**Background**

Building services and water works contractors need a hand-operated shut-off valve for cold water, waste water and heating lines of 100 mm nominal bore. We want a butterfly valve that is clamped between two pipe flanges and worked by a lever. It will stand in plant rooms and damp pits, where the user often wears gloves and has one hand free. It is a mid-priced product: cost matters, but a leak costs more. We expect to sell 20,000 a year.

**Goals**

- Shut tight against flow from either side.
- Open or shut at full pressure with one hand and at most 300 N.
- Stay where it is left, in steps of 15 degrees or finer, even if the handle's end is knocked with 200 N. Releasing it takes at most 50 N.
- Show from a distance whether it is open or shut.
- Need no loose gaskets.
- Last 20 years at one operation a week, about 1,000 cycles.

**Constraints**

- Working pressure 16 bar; water at -10 to 120 °C, kept from freezing by additives.
- Tests: 24 bar on the shell, 17.6 bar on the shut valve.
- Face to face 52 mm (EN 558 series 20).
- Fits EN 1092 PN16 flanges (eight M16 bolts on a 180 mm circle) and Class 150 flanges (eight on 190.5 mm, M16 used). The bolts straddle the valve's centrelines.
- Pipe bore is 100 mm or more; pipe outside diameter is 114.3 mm.
- Pipes may carry 40 mm of lagging. A gloved hand needs 30 mm between lagging and grip.
- At most 230 mm above the pipe axis, 120 mm below it, and 300 mm from the turning axis to the handle's end.
- At most 6 kg.
- Permanent marking of size and rating.

# The design

**What the water and the hand demand**

1. **Thrust on the shut disc.** The seat's bore is 102.8 mm, so 16 bar pushes with 8,300 mm² × 1.6 MPa = 13.3 kN. The 17.6 bar test raises this to 14.6 kN.

2. **Turning torque.** I estimate 41 N m at 16 bar: 29 from the rubber and 12 from the bearings. This needs a test. With a factor of 1.5 for a dry or aged seat, the drive is sized for 62 N m.

**Fitting two bolt circles within 6 kg**

3. **Four ears, not a full ring of lugs.** A ring as wide as the body and as far out as the ears would add about 6 kg of iron. Four 10 mm thick ears hang the valve on the bolts nearest the stem. Their slots widen from 20 to 23 mm and leave an M16 bolt at least 2.2 mm on either circle. The other four bolts pass the 153 mm body with 5.5 mm to spare.

4. **A cast iron body, closed at the bottom.** The ring is 6.5 mm thick near its faces, so at 24 bar its hoop stress is about 2.4 × 67.5 / 6.5 = 25 MPa. A blind stem bore needs no bottom cover or seal. The price is a bore 261 mm deep from the top, which takes long tools.

**One rubber part for three leaks**

5. **A lining on its own rigid ring.** Rubber bonded straight to the body would scrap the casting with every bad moulding. Instead, EPDM is vulcanised to a phenolic ring, which presses 0.1 to 0.2 mm tight into the body.
   - Across the bore: the 104 mm disc squeezes the rubber by 0.6 mm a side, 15% of its 4.1 mm.
   - At the flanges: the rubber stands 1.2 mm proud of each face and is the gasket.
   - At the stem: the disc's hub presses 0.7 mm into two flat pads, at every angle. Short lips grip the stem, and an O-ring higher up is the third barrier.

6. **A spherical disc rim.** It is turned about the stem's axis, with its edges rounded to 1.5 mm, so that it wipes into the rubber without cutting it. The disc is nickel-plated ductile iron, 11 mm thick at the middle beside a 24 mm hub. Open, it reaches into the pipes, but at the body's faces it is only 90 mm high and clears a 100 mm bore.

**Carrying 13 kN on a stem that still turns by hand**

7. **One stem right through.** Two stub shafts would need an open bottom bore, a cover and a second joint to the disc. The single stem is 420 stainless, ground to 15.9 mm. Two PTFE-lined bushes beside the seat carry it, each at 6,650 N / (16 × 20 mm) = 21 MPa against a rating of 140. A bronze bush guides the top. Its seat is 22 mm, so the upper 20 mm bush can pass down the neck.

8. **A solid cross pin.** The 5 mm hardened dowel turns the disc. At 62 N m each end carries 62 / 0.0159 = 3.9 kN, or 199 MPa in shear. Its hole joins both sides of the shut disc, so it is pressed in with sealant. The pin also holds the stem against pressure; should it fail, the stem's shoulder meets the plate above after about 1.2 mm.

**Holding an angle, and letting go with one hand**

9. **Notches, not a friction clamp.** To hold 62 N m at a 45 mm radius, friction of 0.15 needs 9 kN of clamping and a second hand on a screw. A toothed plate and a sprung trigger need neither. Ten notches, 10 degrees apart, cover the 90 degrees. Their flanks lean 7.5 degrees, so load hardly cams the nose out. Two bent-up tabs stop the lever at the ends.

10. **The trigger's travel.** A 12 degree squeeze drops the nose about 4 mm below the teeth. The spring's rate is about 2.3 N/mm; it is compressed 8 mm when latched and 22 mm when squeezed. That gives 11 to 29 N at the middle finger hollow and up to about 34 N at the front one. With the hollows 34 mm nearer the stem, the front one would ask for 51 N. Two horns on the trigger meet the lever's roof and end both movements.

11. **Lever length.** The lever ends 285 mm from the stem, and the hand's middle is at about 216 mm. A new seat asks for 41 / 0.216 = 190 N there, a dry or aged one for 62 / 0.216 = 287 N. With a lever ending at 251 mm the aged seat would need 340 N. It is a 4 mm S355 channel, because an open channel's stiffness in twist grows with the cube of its thickness.

12. **Height of the top flange.** It is 173 mm above the pipe axis. With the lever along a lagged pipe, that leaves 37 mm under the trigger's tail. At 150 mm only 14 would be left. The tail flattens towards its end; at the slope it has beside the spring, it would leave only 24.

**Making 20,000 a year**

- Body and disc: sand cast, then machined only where they fit or seal. The body is powder coated.
- Backing ring and seat: moulded, with side cores for the stem holes.
- Stem: bar bought already tempered, so nothing warps after machining.
- Notch plate: C45 in a progressive die, tempered and zinc plated.
- Lever and trigger: blanked and drawn, with one sheet thickness each. The DC01 trigger is carbonitrided after forming.
- Lever hub: turned and broached S235, welded into the lever, then tapped.
- Nameplate: printed in the strip, then pierced and blanked in one stroke.
- Bought: bushes, O-ring, dowel, spring pin, screws, nuts and grooved pins. The spring is coiled to order.

**Putting it together**

1. Bring the lower lined bush in through the pipe bore and the upper one down the neck. Press both home with a straight ram down the neck, then the bronze bush flush with the top.
2. Press in the lining, its holes in line with the stem bore.
3. Grease the lining and push in the disc.
4. Fit the O-ring to the stem and push the stem down through the disc.
5. Press in the dowel with sealant. Disc and stem are reamed together and stay a pair.
6. Bolt on the notch plate.
7. Fit spring, trigger and pivot pin to the painted lever.
8. Lower the lever on the square, in line with the slot in the stem's end, and tighten its screw.
9. Test shell and seat, then rivet on the nameplate.

**Check against the brief**

- Face to face 52 mm: met.
- Both bolt circles: met, with at least 2.2 mm round each bolt.
- Pipe bore 100 mm: met; the disc needs 90.
- No loose gaskets: met, with 1.2 mm of proud rubber a side.
- Tight from either side, and -10 to 120 °C: to be tested.
- Shell at 24 bar: to be tested; 25 MPa in the ring.
- Shut valve at 17.6 bar: to be tested. The stem's pin hole is the weak spot. I estimate 400 to 450 MPa nominal there against a yield of 600, but about 770 at the hole's edge, where a thin skin may yield once.
- 1,000 cycles: to be tested; the estimate for the pin hole is about 10,000.
- 20 years in damp pits: not shown. The latch's spring and pivot pin are only blackened, and the notch plate is only zinc plated. Before release a corrosion test must show that they last, or they need stainless steel or a better coating.
- Hand force 300 N: to be tested; about 190 N with a new seat and 287 N at the full 62 N m of a dry or aged one. That is only 13 N inside the limit, so the torque of a dry, aged seat must be measured before the lever's tools are made.
- Release 50 N: to be tested. The spring asks for up to 29 N at the middle hollow. One finger on the front hollow, 101 mm from the pivot, needs about 34 N: the squeezed spring's 51 N acts on an arm of 67 mm, and 51 × 67 / 101 = 34. Friction in a loaded notch adds to it.
- Steps of 15 degrees: met, 10.
- Knock of 200 N: to be tested. It loads the latch with 200 × 0.285 = 57 N m. The latch is sized for 220 N at the lever's end, or 63 N m, where I estimate 420 to 600 MPa in the trigger, and up to 1,000 in the nose's skin if seat friction helps with none of it. That relies on the hardened case.
- Visible state: met; lever along the pipe is open, across is shut.
- Room under the grip 30 mm: met, 37.
- Envelope: met; 204 mm up, 107 down, 285 out.
- Mass 6 kg: met, about 5 by estimate.
- Marking: met; DN100 is cast on one side of the neck and PN16 on the other, in 9 mm letters that start 119 mm above the pipe axis. The riveted plate repeats both in print, but in the line a 220 mm pipe flange hides all but its top 4 mm.
- Cost: not costed.

Two further trade-offs. The top flange has the diameter and hole circle of ISO 5211 F07, but its holes lie on the axes, so a standard gearbox needs an adapter. The plate bolts and nuts are A4 stainless, which costs more than zinc plating; the line's water does not reach them, but a wet pit will.

design.py (build123d, millimetres) builds the pieces and their assembly, and ends with product, the parts list, where each made piece names the folder of its shop programs. Its other words: bodies: what moves as one, the first standing still; joins: how the copies of a body hold; joints: a tree, each at 0 in the pose drawn; after: joints that move first; holds_by: the pair that keeps a setting, or hand, or load; stops: copies that meet at the end of a range; springs: their two ends; order: each copy with the way it comes from, and how far; show: about six seconds of the product at work; stands: false if it is held, hung or bolted down; mounted: what a wall, door or bench holds; yearly: how many are made in a year; spec: the ratings, loads, sizes and flows of such a product; turn: leaves its place by turning; tolerances: datums, sizes and fits that matter, by piece.

FILE: design.py
"""Wafer butterfly valve DN100 PN16 with a latching lever. The pipe runs along y, the stem along z."""
from math import asin, atan2, cos, degrees, hypot, radians, sin, tan

from build123d import *


# Body: heights from the pipe axis
AXIS_Z, TOP_Z = 107, 173  # bottom boss to pipe axis; pipe axis to top flange
FACE_TO_FACE = 52  # EN 558 series 20
FACE_D, CREST_D, BORE_D, BORE_CHAMFER = 148, 153, 135, 0.8
DRAFT, CAST_R, EDGE_R = 1.5, 2.5, 1.5
NECK_AF, BLOCK_W, BLOCK_Z = 36, 38, 118
FLANGE_D, FLANGE_PCD = 90, 70  # diameter and hole circle of ISO 5211 F07; the holes lie on the axes and take M10
FLANGE_T, FLANGE_HOLE_D = 10.5, 10.5  # the holes are ISO 273 fine
COLLAR_D, COLLAR_H = 46, 3  # the flange is back-faced for its nuts outside this collar
EAR_PCD, EAR_W, EAR_T, EAR_R = 188, 39, 10, 2
EAR_ANGLES = [stem + side * 22.5 for stem in (90, 270) for side in (-1, 1)]
SLOT_W, SLOT_INNER_W, SLOT_INNER_PCD = 23, 20, 175  # for the M16 bolts of EN 1092 PN16 (180) and Class 150 (190.5) flanges
WEB_TOP, WEB_BOTTOM, WEB_R = 102.5, -105, 10
TAG_W, TAG_H, TAG_T, TAG_Z, TAG_Y, TAG_HOLE_D = 26, 23.5, 0.5, 102, -19, 2.3
RIVET_D, RIVET_L, RIVET_PITCH, RIVET_HOLE_DEPTH = 2, 4, 20, 5
LETTER_H, LETTER_PITCH, LETTER_RISE, LETTER_Z = 9, 6.8, 0.8, 119  # they start above the pipe flanges
LETTERS = {  # outline, then hole; the pattern's letters, drawn without their draft
    "D": [[(0, 0), (3.5, 0), (5, 1.5), (5, 7.5), (3.5, 9), (0, 9)], [(1.5, 1.5), (3, 1.5), (3.5, 2), (3.5, 7), (3, 7.5), (1.5, 7.5)]],
    "N": [[(0, 0), (1.5, 0), (1.5, 5.5), (3.5, 0), (5, 0), (5, 9), (3.5, 9), (3.5, 3.5), (1.5, 9), (0, 9)]],
    "P": [[(0, 0), (1.5, 0), (1.5, 3.5), (3.5, 3.5), (5, 5), (5, 7.5), (3.5, 9), (0, 9)],
          [(1.5, 5), (3, 5), (3.5, 5.5), (3.5, 7), (3, 7.5), (1.5, 7.5)]],
    "0": [[(1.5, 0), (3.5, 0), (5, 1.5), (5, 7.5), (3.5, 9), (1.5, 9), (0, 7.5), (0, 1.5)],
          [(2, 1.5), (3, 1.5), (3.5, 2), (3.5, 7), (3, 7.5), (2, 7.5), (1.5, 7), (1.5, 2)]],
    "1": [[(2, 0), (3.5, 0), (3.5, 9), (2, 9), (0.5, 7.5), (0.5, 5.5), (2, 7)]],
    "6": [[(1.5, 0), (3.5, 0), (5, 1.5), (5, 4), (3.5, 5.5), (1.5, 5.5), (1.5, 7), (2, 7.5), (4.5, 7.5), (4.5, 9), (1.5, 9), (0, 7.5), (0, 1.5)],
          [(1.5, 1.5), (3.5, 1.5), (3.5, 4), (1.5, 4)]],
}
BUSH_D, NECK_BUSH_D, BUSH_L, BUSH_Z = 20, 22, 20, 68  # ISO 4379 sizes, in H7 seats
BUSH_GRIP, NECK_BUSH_GRIP = 0.07, 0.04  # the bushes are sold this much over size
STEM_BORE_END = -BUSH_Z - BUSH_L  # blind; the lower bush stands on its floor
NECK_BORE_D, NECK_BORE_END = 21.5, 89  # the upper main bush drops through this to its seat

# Seat, disc and stem: heights from the pipe axis; the rubber is drawn free, a little into what it seals on
SEAT_W, SEAT_BORE_D, SEAT_MOUTH_D = 54.4, 102.8, 108
SEAT_LAND, SEAT_GRIP = 8, 0.4
SEAT_PAD_Z, SEAT_PAD_D = 49.6, 28  # the hub's ends squeeze these flats by 12%
SEAT_HOLE_D, SEAT_LIP, SEAT_RELIEF_D, SLEEVE_END = 15, 5, 16.5, 61  # only a short lip grips the stem
BACKING_W, BACKING_BORE_D, BACKING_MOUTH_D, BACKING_END_D, BACKING_HOLE_D = 44, 111, 117, 132, 21
BACKING_D, BACKING_LAND = 135.1, 32  # turned 0.1 to 0.2 tight in the body, which carries the pressure
DISC_D, DISC_HUB_D, DISC_END_Z, DISC_BLEND_R = 104, 24, 50.3, 6
DISC_RIM_T, DISC_MID_T, DISC_EDGE_R = 4.5, 11, 1.5  # the rim's edges are rounded and polished
DISC_PADS, DISC_PAD_H = [(-35.5, 11, 19), (36, 11, 35)], 0.8  # x, width, height of the marking pads
DISC_PIN_D, DISC_PIN_Z = 5, 31
DISC_PIN_L, DISC_PIN_HOLE_D = 24, 4.98  # reamed right through disc and stem together; the solid pin seals it
PIN_SINK_D = 6.2  # the stem's hole is countersunk, so that it passes the seat's lip
JOURNAL_D, STEM_D, STEM_END, STEM_LEAD = 16, 15.9, -87, 2  # the stem keeps its play once pressing has closed the bushes
STEM_SHOULDER = TOP_Z - 0.5  # under the notch plate, which keeps a loose stem from blowing out
ORING_ID, ORING_CORD, ORING_Z, GROOVE_D, GROOVE_W = 12.5, 2, 160, 13, 2.65  # in the stem, inside the neck bush
SQUARE, SQUARE_OVER_D, SQUARE_L, SQUARE_LEAD = 11, 14.5, 20.5, 2.5  # ISO 5211 square
MARK_W, MARK_DEPTH = 1.5, 1  # a slot across the stem's end shows how the disc lies

# Notch plate: heights from the top flange
PLATE_D, PLATE_T, PLATE_HOLE_D = 104, 3, 11
PLATE_BORE_D = 15  # centres the plate on the stem's neck
PLATE_SLOT_W, PLATE_SLOT_FROM, PLATE_SLOT_TO = 8, 25, 43.5
TRAVEL, NOTCHES = 90, 10
ROOT_R, TIP_R, NOTCH_ROOT_W, NOTCH_FLARE, TOOTH_R = 54.5, 61, 5.2, 7.5, 0.8
TAB_W, TAB_H, TAB_ROOT, TAB_BEND, TAB_R, TAB_CORNER_R, RELIEF_W = 18, 17, 48, 80, 4.5, 4, 3.8
BOLT_D, BOLT_L, BOLT_AF, BOLT_HEAD, NUT_H = 10, 25, 16, 6.4, 8.4

# Lever: heights from the top flange
LEVER_TOP, LEVER_FROM, LEVER_TO = 30.5, -28, 285
LEVER_T, LEVER_W = 4, 29  # for 220 N against the latch, which twists the open channel
LEVER_R = 2 * LEVER_T  # one thickness inside the bends
LEVER_HEAD_D, POINTER_W, WAIST_R = 36.5, 18, 8
ROOF_Z = LEVER_TOP - LEVER_T
CHEEK_Z, CHEEK_W, CHEEK_RUN = 11, 21.5, 4.5
CHEEKS = [(39, 56), (98.5, 115)]  # flats for the stop and the pivot; they run up into the top bend, so that one die draws them
LEVER_EDGE = [(LEVER_FROM, ROOF_Z), (-10, 11), (11, 11), (17.5, 15), (30, 15), (34.5, CHEEK_Z), (56, CHEEK_Z), (63, 17),
              (85.5, 17), (95, 10), (121.5, 10), (128.5, 18), (264, 18), (LEVER_TO + 1, 20)]
HUB_D, HUB_Z = 28, 5
HUB_L, HUB_CHAMFER, HUB_PILOT_D, SOCKET = ROOF_Z - HUB_Z, 3.5, 11.4, 11.1
SCREW_D, SCREW_L, SCREW_AF, SCREW_HEAD, SCREW_Z = 8, 14, 13, 5.3, 17.5
SCREW_NOTCH_W = 9  # behind the screw's head the wall is notched from its lower edge; the thread is in the hub
PIVOT_X, PIVOT_Z, PIVOT_D = 106.5, 16, 6
PIVOT_L, PIVOT_HOLE_D = 24, 6.2  # the spring pin grips the whole of both cheeks, and the trigger runs on it

# Trigger and spring: heights from the top flange
TRIGGER_T, TRIGGER_W, TRIGGER_R = 1.5, 13, 4
SQUEEZE, STOP_FROM, STOP_TO, SADDLE_Z = 12, 14, 18, 22.3  # horns before and behind the pivot meet the lever's roof, latched and squeezed
NOSE = [(54, -2.2, 4.8), (70, 1.8, 9), (82, 3.5, TRIGGER_W)]  # x, floor, width; an open U to its tip
TRIGGER_FLOOR = [(94, 2.5), (172, -18.5), (256, -38)]  # ends of the arcs that run on from the nose
FINGERS, FINGER_R, FINGER_DEPTH = (22, 40, 58), 45, 0.6  # hollows under the tail, measured from the floor's end
NOSE_EDGE = [(55.5, -50), (55.5, 6), (60.5, 5.3), (87, 17)]
WAIST_EDGE, NOTCH_LIPS = (121, 10), (-2.5, -5)
TAIL_EDGE = [(241, -21.5), (261, -30), (270, -37.5), (270, -50)]
SPRING_X, SPRING_Z, SPRING_D, SPRING_WIRE, SPRING_COILS, SPRING_NOTCH_W = 170.5, -7.5, 14, 1.3, 6, 11
SPRING_L, SPRING_FREE = ROOF_Z - SPRING_Z, 42
PIP_D, PIP_H = 11, 2  # centres the spring in the lever

# The tabs stand where the lever's cheek meets their edge.
TAB_REACH = TAB_ROOT + TAB_R * tan(radians(TAB_BEND / 2)) + (CHEEK_Z - PLATE_T) / tan(radians(TAB_BEND))
TAB_OFFSET = degrees(asin(CHEEK_W / 2 / hypot(TAB_REACH, TAB_W / 2)) + atan2(TAB_W / 2, TAB_REACH))
TAB_ANGLES = (-TAB_OFFSET, TRAVEL + TAB_OFFSET)
TAB_LEG = (TAB_H - PLATE_T - TAB_R * (1 - cos(radians(TAB_BEND)))) / sin(radians(TAB_BEND))
TAG_PLACE = Location(Plane.XZ.offset(-TAG_Y)) * Pos(0, TAG_Z)
ON_END = (Align.CENTER, Align.CENTER, Align.MIN)


def egg(big_x, big_d, small_x, small_d):
    """Two circles on the x axis, joined by their tangents."""
    slant = degrees(asin((big_d - small_d) / 2 / (big_x - small_x)))
    with BuildSketch() as shape:
        with BuildLine():
            big = CenterArc((big_x, 0), big_d / 2, -90 - slant, 180 + 2 * slant)
            small = CenterArc((small_x, 0), small_d / 2, 90 + slant, 180 - 2 * slant)
            Line(big @ 1, small @ 0)
            Line(small @ 1, big @ 0)
        make_face()
    return shape.sketch


def body_casting(stock=0):
    """The outside of the body, drafted from its mid-plane; stock lies on both faces and on the top flange."""
    lean, half = tan(radians(DRAFT)), NECK_AF / 2
    flat, under = half * tan(radians(22.5)), TOP_Z - FLANGE_T - COLLAR_H
    with BuildPart() as webs:
        with BuildSketch(Plane.XZ) as outline:
            for angle in EAR_ANGLES:
                SlotCenterPoint((0, 0), (EAR_PCD / 2, 0), EAR_W, rotation=angle)
            with Locations((0, (WEB_TOP + WEB_BOTTOM) / 2)):
                Rectangle(2 * NECK_AF, WEB_TOP - WEB_BOTTOM)
            fillet([v for v in outline.vertices() if abs(v.Y) > WEB_TOP - 1], WEB_R)
        extrude(amount=EAR_T / 2, taper=2 * DRAFT)
        fillet(webs.edges().group_by(Axis.Y)[0], EAR_R)
    with BuildPart() as block:
        with BuildSketch(Plane.XZ), Locations((0, BLOCK_Z / 2)):
            Rectangle(BLOCK_W, BLOCK_Z)
        extrude(amount=half, taper=DRAFT)
        fillet(block.edges().group_by(Axis.Y)[0], CAST_R)
    with BuildPart() as flange:
        with BuildSketch(Plane.YZ):
            Polygon((0, under), (0, TOP_Z + 1.3 * stock), (-FLANGE_D / 2, TOP_Z + 0.8 * stock), (-FLANGE_D / 2, under + lean * FLANGE_D / 2), align=None)
        extrude(amount=FLANGE_D, both=True)
        Cylinder(FLANGE_D / 2, 3 * TOP_Z, mode=Mode.INTERSECT)
    with BuildPart() as front:
        with BuildSketch(Plane.XY.offset(-AXIS_Z)) as neck:  # eight-sided neck and bottom boss
            Polygon((half + flat * lean, 0), (-half - flat * lean, 0), (-half, -flat), (-flat, -half), (flat, -half), (half, -flat), align=None)
            fillet([v for v in neck.vertices() if v.Y < -1], EDGE_R)
        extrude(amount=AXIS_Z + TOP_Z - FLANGE_T / 2)
        split(bisect_by=Plane((0, 0, -AXIS_Z), z_dir=(0, lean, 1)))
        add(flange)
        fillet([e for e in front.edges(Select.NEW) if e.center().Y < -1], CAST_R)
        add(block)
        with Locations(Plane.XZ):
            Cone(CREST_D / 2, FACE_D / 2 - stock * (CREST_D - FACE_D) / FACE_TO_FACE, FACE_TO_FACE / 2 + stock, align=ON_END)
        fillet([e for e in front.edges(Select.NEW) if e.center().Y < -1], CAST_R)
        add(webs)
        fillet([e for e in front.edges(Select.NEW) if e.center().Y < -1], EAR_R)
        for angle in EAR_ANGLES:  # bolt slots
            with BuildSketch(Plane.XZ):
                add(egg(EAR_PCD / 2, SLOT_W, SLOT_INNER_PCD / 2, SLOT_INNER_W), rotation=angle)
            extrude(amount=EAR_T, taper=-2 * DRAFT, mode=Mode.SUBTRACT)
    with BuildPart() as casting:
        add(front)
        mirror(about=Plane.XZ)
        with BuildSketch(Plane.XZ.offset(half)), Locations((0, TAG_Z)):  # pad for the nameplate
            RectangleRounded(TAG_W + 3, TAG_H + 3, 1.5)
        extrude(amount=-TAG_Y - half, taper=20)
        for side, word in ((-1, "DN100"), (1, "PN16")):  # size and rating, reading up the neck
            with BuildSketch(Plane((0, side * half, LETTER_Z), (0, 0, 1), (0, side, 0))):
                for place, letter in enumerate(word):
                    shape, *holes = LETTERS[letter]
                    with Locations((place * LETTER_PITCH, -LETTER_H / 2)):
                        Polygon(*shape, align=None)
                        for hole in holes:
                            Polygon(*hole, align=None, mode=Mode.SUBTRACT)
            extrude(amount=LETTER_RISE)
    return casting.part


def make_body():
    with BuildPart() as body:
        add(body_casting())
        with BuildSketch():  # seat bore
            r, y, c = BORE_D / 2, FACE_TO_FACE / 2, BORE_CHAMFER
            Polygon((0, -y), (r + c, -y), (r, c - y), (r, y - c), (r + c, y), (0, y), align=None)
        revolve(axis=Axis.Y, mode=Mode.SUBTRACT)
        with Locations((0, 0, NECK_BORE_END)):
            CounterSinkHole(BUSH_D / 2, NECK_BORE_D / 2, NECK_BORE_END - STEM_BORE_END, 140)
        with Locations((0, 0, TOP_Z)):
            CounterSinkHole(NECK_BUSH_D / 2, NECK_BUSH_D / 2 + 0.5, BUSH_L + 1, 90)
            with PolarLocations(FLANGE_PCD / 2, 4):
                Hole(FLANGE_HOLE_D / 2, FLANGE_T + COLLAR_H)
        with BuildSketch(Plane.XY.offset(TOP_Z - FLANGE_T)):
            Circle(FLANGE_D)
            Circle(COLLAR_D / 2, mode=Mode.SUBTRACT)
        extrude(amount=-2 * COLLAR_H, mode=Mode.SUBTRACT)
        with Locations(TAG_PLACE), GridLocations(RIVET_PITCH, 0, 2, 1):
            Hole(RIVET_D / 2, RIVET_HOLE_DEPTH)
    return body.part


def backing_ring(stock=0):
    """The ring before its stem holes, drafted from mid-width; stock lies on its land."""
    y, land, r, end_r = BACKING_W / 2, BACKING_LAND / 2, BACKING_D / 2, BACKING_END_D / 2
    with BuildPart() as ring:
        with BuildSketch() as section:
            Polygon((BACKING_BORE_D / 2, 0), (r + 1.5 * stock, 0), (r + stock, land), (end_r, land), (end_r - 0.1, y), (BACKING_MOUTH_D / 2, y), align=None)
            fillet(section.vertices().group_by(Axis.Y)[-1].sort_by(Axis.X)[0], 2)
            mirror(about=Plane.XZ)
        revolve(axis=Axis.Y)
    return ring.part


def make_backing():
    # Phenolic ring inside the seat
    with BuildPart() as backing:
        add(backing_ring())
        for side in (Plane.XY, Plane.YX):
            with BuildSketch(side.offset(DISC_END_Z)):
                Circle(BACKING_HOLE_D / 2)
            extrude(amount=BACKING_D / 2 - DISC_END_Z + 1, taper=-1, mode=Mode.SUBTRACT)
    return backing.part


def seat_form():
    """The seat with its backing ring, before the stem holes; its two rims grip the body's bore."""
    rim_r, y = BORE_D / 2 + SEAT_GRIP, BACKING_LAND / 2
    with BuildPart() as form:
        with BuildSketch() as section:
            Polygon((SEAT_BORE_D / 2, 0), (BACKING_D / 2, 0), (BACKING_D / 2, y), (rim_r, BACKING_W / 2 - 1), (BORE_D / 2 - 0.3, SEAT_W / 2),
                    (SEAT_MOUTH_D / 2, SEAT_W / 2), (SEAT_BORE_D / 2 + 0.05, SEAT_LAND / 2), align=None)
            fillet(section.vertices().group_by(Axis.Y)[-1].sort_by(Axis.X)[0], 2)
            mirror(about=Plane.XZ)
        revolve(axis=Axis.Y)
        with Locations(Plane.XY.offset(SEAT_PAD_Z), Plane.YX.offset(SEAT_PAD_Z)):  # flats on which the hub turns
            Cone(SEAT_PAD_D / 2, SEAT_PAD_D / 2 + 10, 4.5, align=ON_END)
    return form.part


def stem_hole(shoulder_d):
    """A hole in the seat: lip, relief, and the sleeve's end, beyond which the ring's hole is bare."""
    lip, relief, z = SEAT_HOLE_D / 2, SEAT_RELIEF_D / 2, SEAT_PAD_Z + SEAT_LIP
    with BuildPart() as hole:
        with BuildSketch(Plane.XZ):
            Polygon((0, SEAT_PAD_Z - 4), (lip, SEAT_PAD_Z - 4), (lip, z), (relief, z + 2), (relief, SLEEVE_END),
                    (shoulder_d / 2, SLEEVE_END), (shoulder_d / 2, FACE_D / 2), (0, FACE_D / 2), align=None)
        revolve(axis=Axis.Z)
    return hole.part


def make_seat():
    with BuildPart() as seat:
        add(seat_form())
        add(make_backing(), mode=Mode.SUBTRACT)
        with Locations(Plane.XY, Plane.YX):
            add(stem_hole(BACKING_HOLE_D + 2), mode=Mode.SUBTRACT)
    return seat.part


def disc_casting():
    """Lens, hub and marking pads, running on past the rim."""
    reach = DISC_D / 2 + 8
    crown = (DISC_MID_T - DISC_RIM_T) / 2 * (2 * reach / DISC_D) ** 2
    with BuildPart() as lens:
        with BuildSketch(Plane.YZ):
            with BuildLine():
                face = TangentArc((DISC_MID_T / 2, 0), (DISC_MID_T / 2 - crown, reach), tangent=(0, 1))
                Polyline(face @ 1, (0, reach), (0, 0), face @ 0)
            make_face()
            mirror(about=Plane.YZ)
        revolve(axis=Axis.Y)
    with BuildPart() as pads:
        with BuildSketch(Plane.XZ):
            for x, width, height in DISC_PADS:
                with Locations((x, 0)):
                    RectangleRounded(width, height, 1.5)
        extrude(amount=DISC_MID_T / 2, taper=3)
        add(Pos(0, -DISC_PAD_H) * lens.part, mode=Mode.INTERSECT)
    with BuildPart() as casting:
        add(lens)
        Cylinder(DISC_HUB_D / 2, 3 * reach)
        fillet([e for e in casting.edges(Select.NEW) if e.length > reach], DISC_BLEND_R)
        add(pads)
    return casting.part


def make_disc():
    with BuildPart() as disc:
        add(disc_casting())
        Sphere(DISC_D / 2, rotation=(0, 0, 90), mode=Mode.INTERSECT)
        fillet([e for e in disc.edges(Select.NEW) if abs(e.center().Y) > 1], DISC_EDGE_R)
        Box(2 * DISC_D, DISC_D, 2 * DISC_END_Z, mode=Mode.INTERSECT)
        Cylinder(JOURNAL_D / 2, DISC_D, mode=Mode.SUBTRACT)
        chamfer(disc.edges(Select.LAST).filter_by(GeomType.CIRCLE).filter_by(lambda e: e.radius < DISC_HUB_D / 2), 0.5)
        with Locations(Plane.XZ), Locations((0, DISC_PIN_Z)):
            Hole(DISC_PIN_HOLE_D / 2)
    return disc.part


def make_stem():
    r, neck_r, top = STEM_D / 2, SQUARE_OVER_D / 2, TOP_Z + HUB_Z + SQUARE_L
    with BuildPart() as stem:
        with BuildSketch(Plane.XZ):
            Polygon((0, STEM_END), (r - 1, STEM_END), (r, STEM_END + STEM_LEAD), (r, STEM_SHOULDER - STEM_LEAD), (neck_r, STEM_SHOULDER),
                    (neck_r, top - SQUARE_LEAD), (neck_r - SQUARE_LEAD, top), (0, top), align=None)
            with Locations((r, ORING_Z)):
                Rectangle(STEM_D - GROOVE_D, GROOVE_W, mode=Mode.SUBTRACT)
        revolve(axis=Axis.Z)
        with BuildSketch(Plane.XY.offset(top)):
            Circle(STEM_D)
            Rectangle(SQUARE, SQUARE, mode=Mode.SUBTRACT)
        extrude(amount=-SQUARE_L, mode=Mode.SUBTRACT)
        with Locations((0, 0, top)):
            Box(STEM_D, MARK_W, 2 * MARK_DEPTH, mode=Mode.SUBTRACT)
        with Locations(*[Plane((0, side * r, DISC_PIN_Z), z_dir=(0, side, 0)) for side in (-1, 1)]):
            CounterSinkHole(DISC_PIN_HOLE_D / 2, PIN_SINK_D / 2, STEM_D, 90)
    return stem.part


def plate_outline(tab_length):
    """The notch plate in the flat, its tabs reaching tab_length beyond their roots."""
    with BuildSketch() as plate:
        with BuildLine():
            arc = CenterArc((0, 0), TIP_R, TAB_ANGLES[0], TAB_ANGLES[1] - TAB_ANGLES[0])
            Polyline(arc @ 1, (0, 0), arc @ 0)
        make_face()
        Circle(PLATE_D / 2)
        with PolarLocations(ROOT_R, NOTCHES, 0, TRAVEL, endpoint=True):
            depth = TIP_R - ROOT_R + 1
            flare = NOTCH_ROOT_W / 2 + depth * tan(radians(NOTCH_FLARE))
            Polygon((0, -NOTCH_ROOT_W / 2), (depth, -flare), (depth, flare), (0, NOTCH_ROOT_W / 2), align=None, mode=Mode.SUBTRACT)
        fillet([v for v in plate.vertices() if hypot(v.X, v.Y) > ROOT_R - 1 and -5 < degrees(atan2(v.Y, v.X)) < TRAVEL + 5], TOOTH_R)
        with Locations(*[Rot(0, 0, angle) * Pos(TAB_ROOT, 0) for angle in TAB_ANGLES]):
            Rectangle(TIP_R, TAB_W + 2 * RELIEF_W, align=(Align.MIN, Align.CENTER), mode=Mode.SUBTRACT)
            with GridLocations(0, TAB_W + RELIEF_W, 1, 2):
                Circle(RELIEF_W / 2, mode=Mode.SUBTRACT)
            if tab_length:
                add(tab_outline(tab_length))
    return plate.sketch

def tab_outline(length):
    with BuildSketch() as tab:
        Rectangle(length, TAB_W, align=(Align.MIN, Align.CENTER))
        fillet(tab.vertices().group_by(Axis.X)[-1], TAB_CORNER_R)
    return tab.sketch


def make_notch_plate():
    with BuildPart() as tab:
        with BuildSketch(Plane.YZ), Locations((0, PLATE_T / 2)):
            Rectangle(TAB_W, PLATE_T)
        bend = Axis((0, 0, PLATE_T + TAB_R), (0, -1, 0))
        revolve(axis=bend, revolution_arc=TAB_BEND)
        add(extrude(tab_outline(TAB_LEG), PLATE_T, mode=Mode.PRIVATE).rotate(bend, TAB_BEND))
    with BuildPart() as plate:
        with BuildSketch():
            add(plate_outline(0))
            Circle(PLATE_BORE_D / 2, mode=Mode.SUBTRACT)
            with PolarLocations(FLANGE_PCD / 2, 4):
                Circle(PLATE_HOLE_D / 2, mode=Mode.SUBTRACT)
            with PolarLocations((PLATE_SLOT_FROM + PLATE_SLOT_TO) / 2, 4, 45):
                SlotCenterToCenter(PLATE_SLOT_TO - PLATE_SLOT_FROM, PLATE_SLOT_W, mode=Mode.SUBTRACT)
        extrude(amount=PLATE_T)
        with Locations(*[Rot(0, 0, angle) * Pos(TAB_ROOT, 0) for angle in TAB_ANGLES]):
            add(tab)
    return plate.part

def lever_form(inset):
    """The lever's outside (inset 0) or inside (inset LEVER_T), before it is trimmed."""
    with BuildPart() as form:
        with BuildSketch() as plan:
            add(egg(0, LEVER_HEAD_D - 2 * inset, LEVER_FROM, POINTER_W - 2 * inset))
            with Locations((LEVER_TO / 2 - LEVER_W / 4, 0)):
                SlotOverall(LEVER_TO + LEVER_W / 2 - 2 * inset, LEVER_W - 2 * inset)
            fillet([v for v in plan.vertices() if 0 < v.X < HUB_D and abs(v.Y) > 1], WAIST_R + inset)
            flat, side, shift = CHEEK_W / 2 - inset, LEVER_W / 2 - inset, inset * tan(atan2(LEVER_W - CHEEK_W, 2 * CHEEK_RUN) / 2)
            for x0, x1 in ((x0 - shift, x1 + shift) for x0, x1 in CHEEKS):
                for way in (1, -1):
                    Polygon((x0, way * flat), (x1, way * flat), (x1 + CHEEK_RUN, way * side), (x0 - CHEEK_RUN, way * side), align=None, mode=Mode.SUBTRACT)
            corners = plan.vertices().filter_by_position(Axis.X, HUB_D, SPRING_X)
            fillet(corners.filter_by(lambda v: abs(v.Y) > side - 1), LEVER_R + 1 - inset)
            fillet(plan.vertices().filter_by(lambda v: HUB_D < v.X < SPRING_X and abs(v.Y) < flat + 0.01), LEVER_T + inset)
        extrude(amount=LEVER_TOP - inset)
        fillet(form.edges().group_by(Axis.Z)[-1], LEVER_R - inset)
        with BuildSketch(Plane.XZ), Locations((SPRING_X, LEVER_TOP - inset)):
            r = PIP_D / 2 - (LEVER_T - inset) * 0.4
            Polygon((0, 0), (0, -PIP_H), (r - 1.4 * PIP_H, -PIP_H), (r, 0), align=None)
        revolve(axis=Axis((SPRING_X, 0, 0), (0, 0, 1)), mode=Mode.SUBTRACT)
    return form.part


def make_lever():
    with BuildPart() as lever:
        add(lever_form(0))
        add(lever_form(LEVER_T), mode=Mode.SUBTRACT)
        with BuildSketch(Plane.XZ) as side:
            Polygon(*LEVER_EDGE, (LEVER_TO + 1, 2 * LEVER_TOP), (LEVER_FROM, 2 * LEVER_TOP), align=None)
            fillet(side.vertices(), EDGE_R)
            with Locations((PIVOT_X, PIVOT_Z)):
                Circle(PIVOT_D / 2, mode=Mode.SUBTRACT)
        extrude(amount=LEVER_W, both=True, mode=Mode.INTERSECT)
        with BuildSketch(Plane.XZ):
            SlotCenterPoint((0, HUB_Z), (0, SCREW_Z), SCREW_NOTCH_W)
        extrude(amount=LEVER_W, mode=Mode.SUBTRACT)
    return lever.part


def make_hub():
    with BuildPart() as hub:
        Cylinder(HUB_D / 2, HUB_L, align=ON_END)
        chamfer(hub.edges().sort_by(Axis.Z)[-1], HUB_CHAMFER)
        chamfer(hub.edges().sort_by(Axis.Z)[0], 0.5)
        with BuildSketch():
            Circle(HUB_PILOT_D / 2)
            Rectangle(SOCKET, SOCKET)
        extrude(amount=HUB_L, mode=Mode.SUBTRACT)
        with BuildSketch(Plane.XZ), Locations((0, SCREW_Z - HUB_Z)):
            Circle(SCREW_D / 2)
        extrude(amount=HUB_D, mode=Mode.SUBTRACT)
    return hub.part


def trigger_form(inset):
    """The trigger's outside (inset 0) or inside (inset TRIGGER_T), before it is trimmed."""
    def section(width):
        with BuildSketch() as u:
            with Locations((0, inset)):
                Rectangle(width - 2 * inset, 40 - inset, align=(Align.CENTER, Align.MIN))
            fillet(u.vertices().group_by(Axis.Y)[0], min(TRIGGER_R, 0.48 * width) - inset)
        return u.face()

    with BuildLine(Plane.XZ) as floor:
        arc = TangentArc(NOSE[-1][:2], TRIGGER_FLOOR[0], tangent=(1, 0))
        for end in TRIGGER_FLOOR[1:]:
            arc = TangentArc(arc @ 1, end, tangent=arc % 1)
    path = Wire(floor.line.edges())
    sections = [Plane((x, 0, z), (0, 1, 0), (1, 0, 0)) * section(width) for x, z, width in NOSE]
    end = Plane(path @ 1, (0, 1, 0), path % 1)
    with BuildPart() as form:
        loft(sections)
        sweep(sections[-1], path)
        revolve(split(end * section(TRIGGER_W), Plane.XZ, mode=Mode.PRIVATE), Axis(end.origin, end.y_dir), revolution_arc=180)  # half a bowl closes the tail
        for along in (1 - back / path.length for back in FINGERS):
            with Locations(Plane(path @ along, path % along, (0, -1, 0)) * Pos(0, FINGER_DEPTH - FINGER_R)):
                Cylinder(FINGER_R + inset, 2 * TRIGGER_W, mode=Mode.SUBTRACT)
    return form.part


def make_trigger():
    horn = [(STOP_TO, ROOF_Z - 0.1), (STOP_FROM, ROOF_Z - 0.1), (STOP_FROM - 4, SADDLE_Z), (2, SADDLE_Z)]
    front, back = ([(Pos(PIVOT_X, PIVOT_Z) * Rot(0, 0, angle) * Pos(way * x, z - PIVOT_Z)).position for x, z in horn] for way, angle in ((-1, 0), (1, -SQUEEZE)))
    left, right = SPRING_X - SPRING_NOTCH_W / 2, SPRING_X + SPRING_NOTCH_W / 2
    notch = [(left, NOTCH_LIPS[0]), (left, SPRING_Z), (right, SPRING_Z), (right, NOTCH_LIPS[1])]  # the spring's seat
    with BuildPart() as trigger:
        add(trigger_form(0))
        add(trigger_form(TRIGGER_T), mode=Mode.SUBTRACT)
        with BuildSketch(Plane.XZ) as side:
            Polygon(*NOSE_EDGE, *front, *reversed(back), WAIST_EDGE, *notch, *TAIL_EDGE, align=None)
            fillet(side.vertices(), 0.8)
            with Locations((PIVOT_X, PIVOT_Z)):
                Circle(PIVOT_HOLE_D / 2, mode=Mode.SUBTRACT)
        extrude(amount=TRIGGER_W, both=True, mode=Mode.INTERSECT)
    return trigger.part


def make_spring():
    with BuildPart() as spring:
        Cylinder(SPRING_D / 2, SPRING_L, align=ON_END)
        Hole(SPRING_D / 2 - SPRING_WIRE)
    return spring.part


def make_nameplate():
    with BuildPart() as tag:
        with BuildSketch():
            RectangleRounded(TAG_W, TAG_H, 0.6)
            with GridLocations(RIVET_PITCH, 0, 2, 1):
                Circle(TAG_HOLE_D / 2, mode=Mode.SUBTRACT)
        extrude(amount=TAG_T)
    return tag.part


# Bought parts
def make_bush(d):
    # Its ends have 20 degree lead-ins: outside for its seat, inside for the stem and the O-ring
    with BuildPart() as bush:
        Cylinder(d / 2, BUSH_L, align=ON_END)
        Hole(JOURNAL_D / 2)
        for wall in (0, 1):
            face = bush.faces().filter_by(GeomType.CYLINDER).sort_by(SortBy.AREA)[wall]
            chamfer(face.edges().filter_by(GeomType.CIRCLE), 1.4, 0.5, reference=face)
    return bush.part


def make_o_ring():
    with BuildPart() as ring:
        Torus((ORING_ID + ORING_CORD) / 2, ORING_CORD / 2)
    return ring.part


def make_disc_pin():
    with BuildPart() as pin:
        Cylinder(DISC_PIN_D / 2, DISC_PIN_L, align=ON_END)
        chamfer(pin.edges().filter_by(GeomType.CIRCLE), 0.8, 0.2, reference=pin.faces().filter_by(GeomType.CYLINDER)[0])
    return pin.part


def make_pivot_pin():
    with BuildPart() as pin:
        with Locations((0, 0, -PIVOT_L / 2)):
            Cylinder(PIVOT_D / 2, PIVOT_L)
            chamfer(pin.edges().filter_by(GeomType.CIRCLE), 1.3, 0.5)
            Hole(PIVOT_D / 2 - 1.2)
            Box(0.7, PIVOT_D, PIVOT_L, align=(Align.CENTER, Align.MAX, Align.CENTER), mode=Mode.SUBTRACT)
    return pin.part


def make_rivet():
    with BuildPart() as rivet:
        with BuildSketch(Plane.XZ):
            with BuildLine():
                head = TangentArc((0, 1.2), (1.75, 0), tangent=(1, 0))
                Polyline(head @ 1, (RIVET_D / 2, 0), (RIVET_D / 2, 0.6 - RIVET_L), (0.75, -RIVET_L), (0, -RIVET_L), head @ 0)
            make_face()
        revolve(axis=Axis.Z)
    return rivet.part


def hexagon(af, height):
    with BuildPart() as head:
        with BuildSketch():
            RegularPolygon(af / 2, 6, major_radius=False)
        extrude(amount=height)
        with BuildSketch(Plane.XZ):
            Polygon((0, 0), (af / 2, 0), (af / 2 + height / 2, height * 0.4), (af / 2 + height / 2, height * 0.6), (af / 2, height), (0, height), align=None)
        revolve(axis=Axis.Z, mode=Mode.INTERSECT)
    return head.part


def make_bolt(d, length, af, head):
    with BuildPart() as bolt:
        with Locations((0, 0, -length)):
            Cylinder(d / 2, length, align=ON_END)
        chamfer(bolt.edges().sort_by(Axis.Z)[0], 0.6)
        add(hexagon(af, head))
    return bolt.part


def make_nut():
    with BuildPart() as nut:
        add(hexagon(BOLT_AF, NUT_H))
        Hole(BOLT_D / 2)
    return nut.part


VALVE, TOP = Pos(0, 0, AXIS_Z), Pos(0, 0, AXIS_Z + TOP_Z)
FRONT = Rot(90, 0, 0)

if __name__ == "__main__":
    main_bush = make_bush(BUSH_D + BUSH_GRIP)
    bolt, nut, rivet = make_bolt(BOLT_D, BOLT_L, BOLT_AF, BOLT_HEAD), make_nut(), make_rivet()
    bolt_ys = (-FLANGE_PCD / 2, FLANGE_PCD / 2)
    assembly = Compound(children=[
        VALVE * make_body(),  # Body-1
        VALVE * make_backing(),  # Backing ring-1
        VALVE * make_seat(),  # Seat-1
        VALVE * make_disc(),  # Disc-1
        VALVE * make_stem(),  # Stem-1
        VALVE * Pos(0, DISC_PIN_L / 2, DISC_PIN_Z) * FRONT * make_disc_pin(),  # Disc pin-1
        *[VALVE * Pos(0, 0, z) * main_bush for z in (STEM_BORE_END, BUSH_Z)],  # Main bush
        TOP * Pos(0, 0, -BUSH_L) * make_bush(NECK_BUSH_D + NECK_BUSH_GRIP),  # Neck bush-1
        VALVE * Pos(0, 0, ORING_Z) * make_o_ring(),  # O-ring-1
        TOP * make_notch_plate(),  # Notch plate-1
        *[TOP * Pos(0, y, PLATE_T) * Rot(0, 0, 90) * bolt for y in bolt_ys],  # Plate bolt, thread lock
        *[TOP * Pos(0, y, -FLANGE_T - NUT_H) * nut for y in bolt_ys],  # Nut
        TOP * make_lever(),  # Lever-1
        TOP * Pos(0, 0, HUB_Z) * make_hub(),  # Hub-1
        TOP * Pos(0, -SQUARE / 2 - SCREW_L, SCREW_Z) * FRONT * Rot(0, 0, 90) * make_bolt(SCREW_D, SCREW_L, SCREW_AF, SCREW_HEAD),  # Lever screw, thread lock-1
        TOP * make_trigger(),  # Trigger-1
        TOP * Pos(PIVOT_X, -PIVOT_L / 2, PIVOT_Z) * FRONT * Rot(0, 0, 90) * make_pivot_pin(),  # Pivot pin-1
        TOP * Pos(SPRING_X, 0, SPRING_Z) * make_spring(),  # Spring-1
        VALVE * TAG_PLACE * make_nameplate(),  # Nameplate-1
        *[VALVE * TAG_PLACE * Pos(side * RIVET_PITCH / 2, 0, TAG_T) * rivet for side in (-1, 1)],  # Drive rivet
    ])

Z0 = AXIS_Z + TOP_Z
product = {
    "name": "Wafer butterfly valve DN100 PN16 with latching lever",
    "yearly": 20000,
    "pieces": {
        "Body": {"folder": "body", "material": "cast iron", "finish": "black paint"},
        "Backing ring": {"folder": "backing_ring", "material": "bakelite", "finish": "#3a2a20 plastic"},
        "Seat": {"folder": "seat", "material": "rubber EPDM", "finish": "black rubber"},  # 70 Shore A, wiped with silicone grease
        "Disc": {"folder": "disc", "material": "ductile iron", "finish": "nickel"},
        "Stem": {"folder": "stem", "material": "stainless steel 420", "finish": "stainless steel"},
        "Notch plate": {"folder": "notch_plate", "material": "steel C45", "finish": "zinc steel"},
        "Lever": {"folder": "lever", "material": "structural steel S355", "finish": "black paint"},  # the cold-forming grade S355MC
        "Hub": {"folder": "hub", "material": "mild steel S235", "finish": "black paint"},
        "Trigger": {"folder": "trigger", "material": "steel DC01", "finish": "black paint"},  # drawn soft, then carbonitrided 0.3 deep on both sides
        "Spring": {"folder": "spring", "material": "spring steel", "finish": "blackened steel"},
        "Nameplate": {"folder": "nameplate", "material": "aluminium 1050-H14", "finish": "#1a6fc4 paint"},
        "Main bush": {"bought": "PTFE-lined composite bush 16 x 20 x 20, 140 MPa", "material": "epoxy laminate, PTFE-lined", "finish": "#30302c plastic", "grams": 4.2},
        "Neck bush": {"bought": "solid bronze bush ISO 4379 16 x 22 x 20", "material": "phosphor bronze", "finish": "bronze, brass-coloured", "grams": 31},
        "O-ring": {"bought": "ORING 12.5x2", "material": "rubber EPDM"},
        "Disc pin": {"bought": "hardened dowel pin 5 m6 x 24, martensitic stainless, ISO 8734", "material": "stainless steel 420", "finish": "stainless steel", "grams": 3.6},
        # The screws come with a locking adhesive on their threads.
        "Plate bolt, thread lock": {"bought": "ISO4017 M10x25", "material": "stainless steel 316", "finish": "stainless steel"},  # A4-70, for wet pits
        "Nut": {"bought": "ISO4032 M10", "material": "stainless steel 316", "finish": "stainless steel"},  # A4-70
        "Lever screw, thread lock": {"bought": "ISO4017 M8x14", "material": "stainless steel 304", "finish": "stainless steel"},  # A2-70, as its tip bears on the stainless stem
        "Pivot pin": {"bought": "slotted spring pin ISO 8752 6 x 24, heavy duty, 26.04 kN", "material": "spring steel", "finish": "blackened steel", "grams": 3.1},
        "Drive rivet": {"bought": "grooved pin 2 x 4, round head, steel, ISO 8746", "material": "mild steel", "finish": "zinc steel", "grams": 0.15},
    },
    "bodies": {
        "frame": ["Body-1"],
        "rotor": ["Disc-1", "Stem-1", "Disc pin-1", "O-ring-1", "Hub-1", "Lever-1", "Lever screw, thread lock-1", "Pivot pin-1", "Spring-1"],
        "latch": ["Trigger-1"],
    },
    "joins": [
        ["Seat-1", "Backing ring-1", "overmould"], ["Seat-1", "Body-1", "press"], ["Backing ring-1", "Body-1", "press"],
        *[[copy, "Body-1", "press"] for copy in ("Main bush-1", "Main bush-2", "Neck bush-1", "Drive rivet-1", "Drive rivet-2")],
        ["Disc pin-1", "Disc-1", "press"], ["Disc pin-1", "Stem-1", "press"],  # wetted with anaerobic sealant; a drift takes it out from either side
        ["Hub-1", "Lever-1", "weld"],  # MIG fillets under both walls of the lever's head, stopping short of the screw's notch
        ["Pivot pin-1", "Lever-1", "press"],
    ],
    "joints": [
        {"name": "turn", "type": "hinge", "on": "frame", "moves": "rotor", "at": [0, 0, AXIS_Z], "axis": [0, 0, 1], "range": [0, TRAVEL],
         "after": {"squeeze": SQUEEZE}, "holds_by": ["Trigger-1", "Notch plate-1"]},
        {"name": "squeeze", "type": "hinge", "on": "rotor", "moves": "latch", "at": [PIVOT_X, 0, Z0 + PIVOT_Z], "axis": [0, -1, 0], "range": [0, SQUEEZE]},
    ],
    "stops": [
        *[{"joint": "turn", "at": end, "between": ["Lever-1", "Notch plate-1"]} for end in (0, TRAVEL)],
        *[{"joint": "squeeze", "at": end, "between": ["Trigger-1", "Lever-1"]} for end in (0, SQUEEZE)],
    ],
    "springs": [{"copy": "Spring-1", "from": ["latch", [SPRING_X, 0, Z0 + SPRING_Z]], "to": ["rotor", [SPRING_X, 0, Z0 + ROOF_Z]]}],
    "order": [
        {"put": ["Body-1"]},
        # One straight ram comes down the neck: it seats the lower bush on the floor, and its collar sets the upper one's depth.
        {"put": ["Main bush-1"], "path": [[0, 0, 50], [0, -60, 0]]},
        {"put": ["Main bush-2"], "from": [0, 0, 1], "travel": 115},
        {"put": ["Neck bush-1"], "from": [0, 0, 1], "travel": 30},  # flush with the flange, with retaining compound
        {"group": "liner", "steps": [{"put": ["Backing ring-1"]}, {"put": ["Seat-1"], "from": [0, -1, 0], "travel": 60}]},
        {"put": ["@liner"], "from": [0, -1, 0], "travel": 70},  # on a press plug that is keyed to the stem holes and the body
        {"put": ["Disc-1"], "from": [0, -1, 0], "travel": 60},
        {"group": "shaft", "steps": [{"put": ["Stem-1"]}, {"put": ["O-ring-1"], "from": [0, 0, 1], "travel": 45}]},
        {"put": ["@shaft"], "from": [0, 0, 1], "travel": 280},
        {"put": ["Disc pin-1"], "from": [0, -1, 0], "travel": 50},
        {"put": ["Notch plate-1"], "from": [0, 0, 1], "travel": 40},
        {"put": ["Plate bolt, thread lock-1", "Plate bolt, thread lock-2"], "from": [0, 0, 1], "travel": 40},
        {"put": ["Nut-1", "Nut-2"], "from": [0, 0, -1], "travel": 20},
        {"group": "handle", "steps": [
            {"put": ["Lever-1"]},
            {"put": ["Hub-1"], "from": [0, 0, -1], "travel": 30},
            {"put": ["Spring-1"], "from": [0, 0, -1], "travel": 30},
            {"put": ["Trigger-1"], "from": [0, 0, -1], "travel": 40},
            {"put": ["Pivot pin-1"], "from": [0, -1, 0], "travel": 30}]},
        {"put": ["@handle"], "from": [0, 0, 1], "travel": 40},
        {"put": ["Lever screw, thread lock-1"], "from": [0, -1, 0], "travel": 20},
        {"put": ["Nameplate-1"], "from": [0, -1, 0], "travel": 20},
        {"put": ["Drive rivet-1", "Drive rivet-2"], "from": [0, -1, 0], "travel": 15},
    ],
    "show": [
        {"move": {"squeeze": SQUEEZE}, "seconds": 0.5}, {"move": {"turn": TRAVEL}, "seconds": 1.6}, {"move": {"squeeze": 0}, "seconds": 0.6},
        {"move": {"squeeze": SQUEEZE}, "seconds": 0.5}, {"move": {"turn": 40}, "seconds": 0.9}, {"move": {"squeeze": 0}, "seconds": 0.5},
        {"move": {"squeeze": SQUEEZE}, "seconds": 0.4}, {"move": {"turn": 0}, "seconds": 0.8}, {"move": {"squeeze": 0}, "seconds": 0.4},
    ],
    "stands": False,
    "mounted": ["Body-1"],
    "tolerances": {
        "Body": {"general": "ISO 2768-mK", "datums": [[0, NECK_BUSH_D, TOP_Z], [NECK_BUSH_D / 2, 0, TOP_Z - 10]],
                 "features": [{"at": [BORE_D / 2, 0, 0], "size": [-0.04, 0]}, {"at": [NECK_BUSH_D / 2, 0, TOP_Z - 10], "size": "H7"},
                              *[{"at": [BUSH_D / 2, 0, z], "size": "H7"} for z in (-BUSH_Z - 10, BUSH_Z + 10)]]},
        "Backing ring": {"features": [{"at": [BACKING_D / 2, 0, 0], "size": [0, 0.06]}]},
        "together": [["Disc", "Stem"]],
    },
    "spec": {
        "grams": 5000,
        "mates": [["Body-1", "PCD 70"]],
        "loads": [{"joint": "turn", "newtons": 220}, {"in": "Body-1", "bar": 16}],
        "flows": [{"of": "water", "bar": 16, "in": [30, -24, AXIS_Z], "out": [30, 24, AXIS_Z],
                   "open": {"squeeze": SQUEEZE, "turn": TRAVEL}, "shut": {"turn": 0}, "bore": 35}],
    },
}
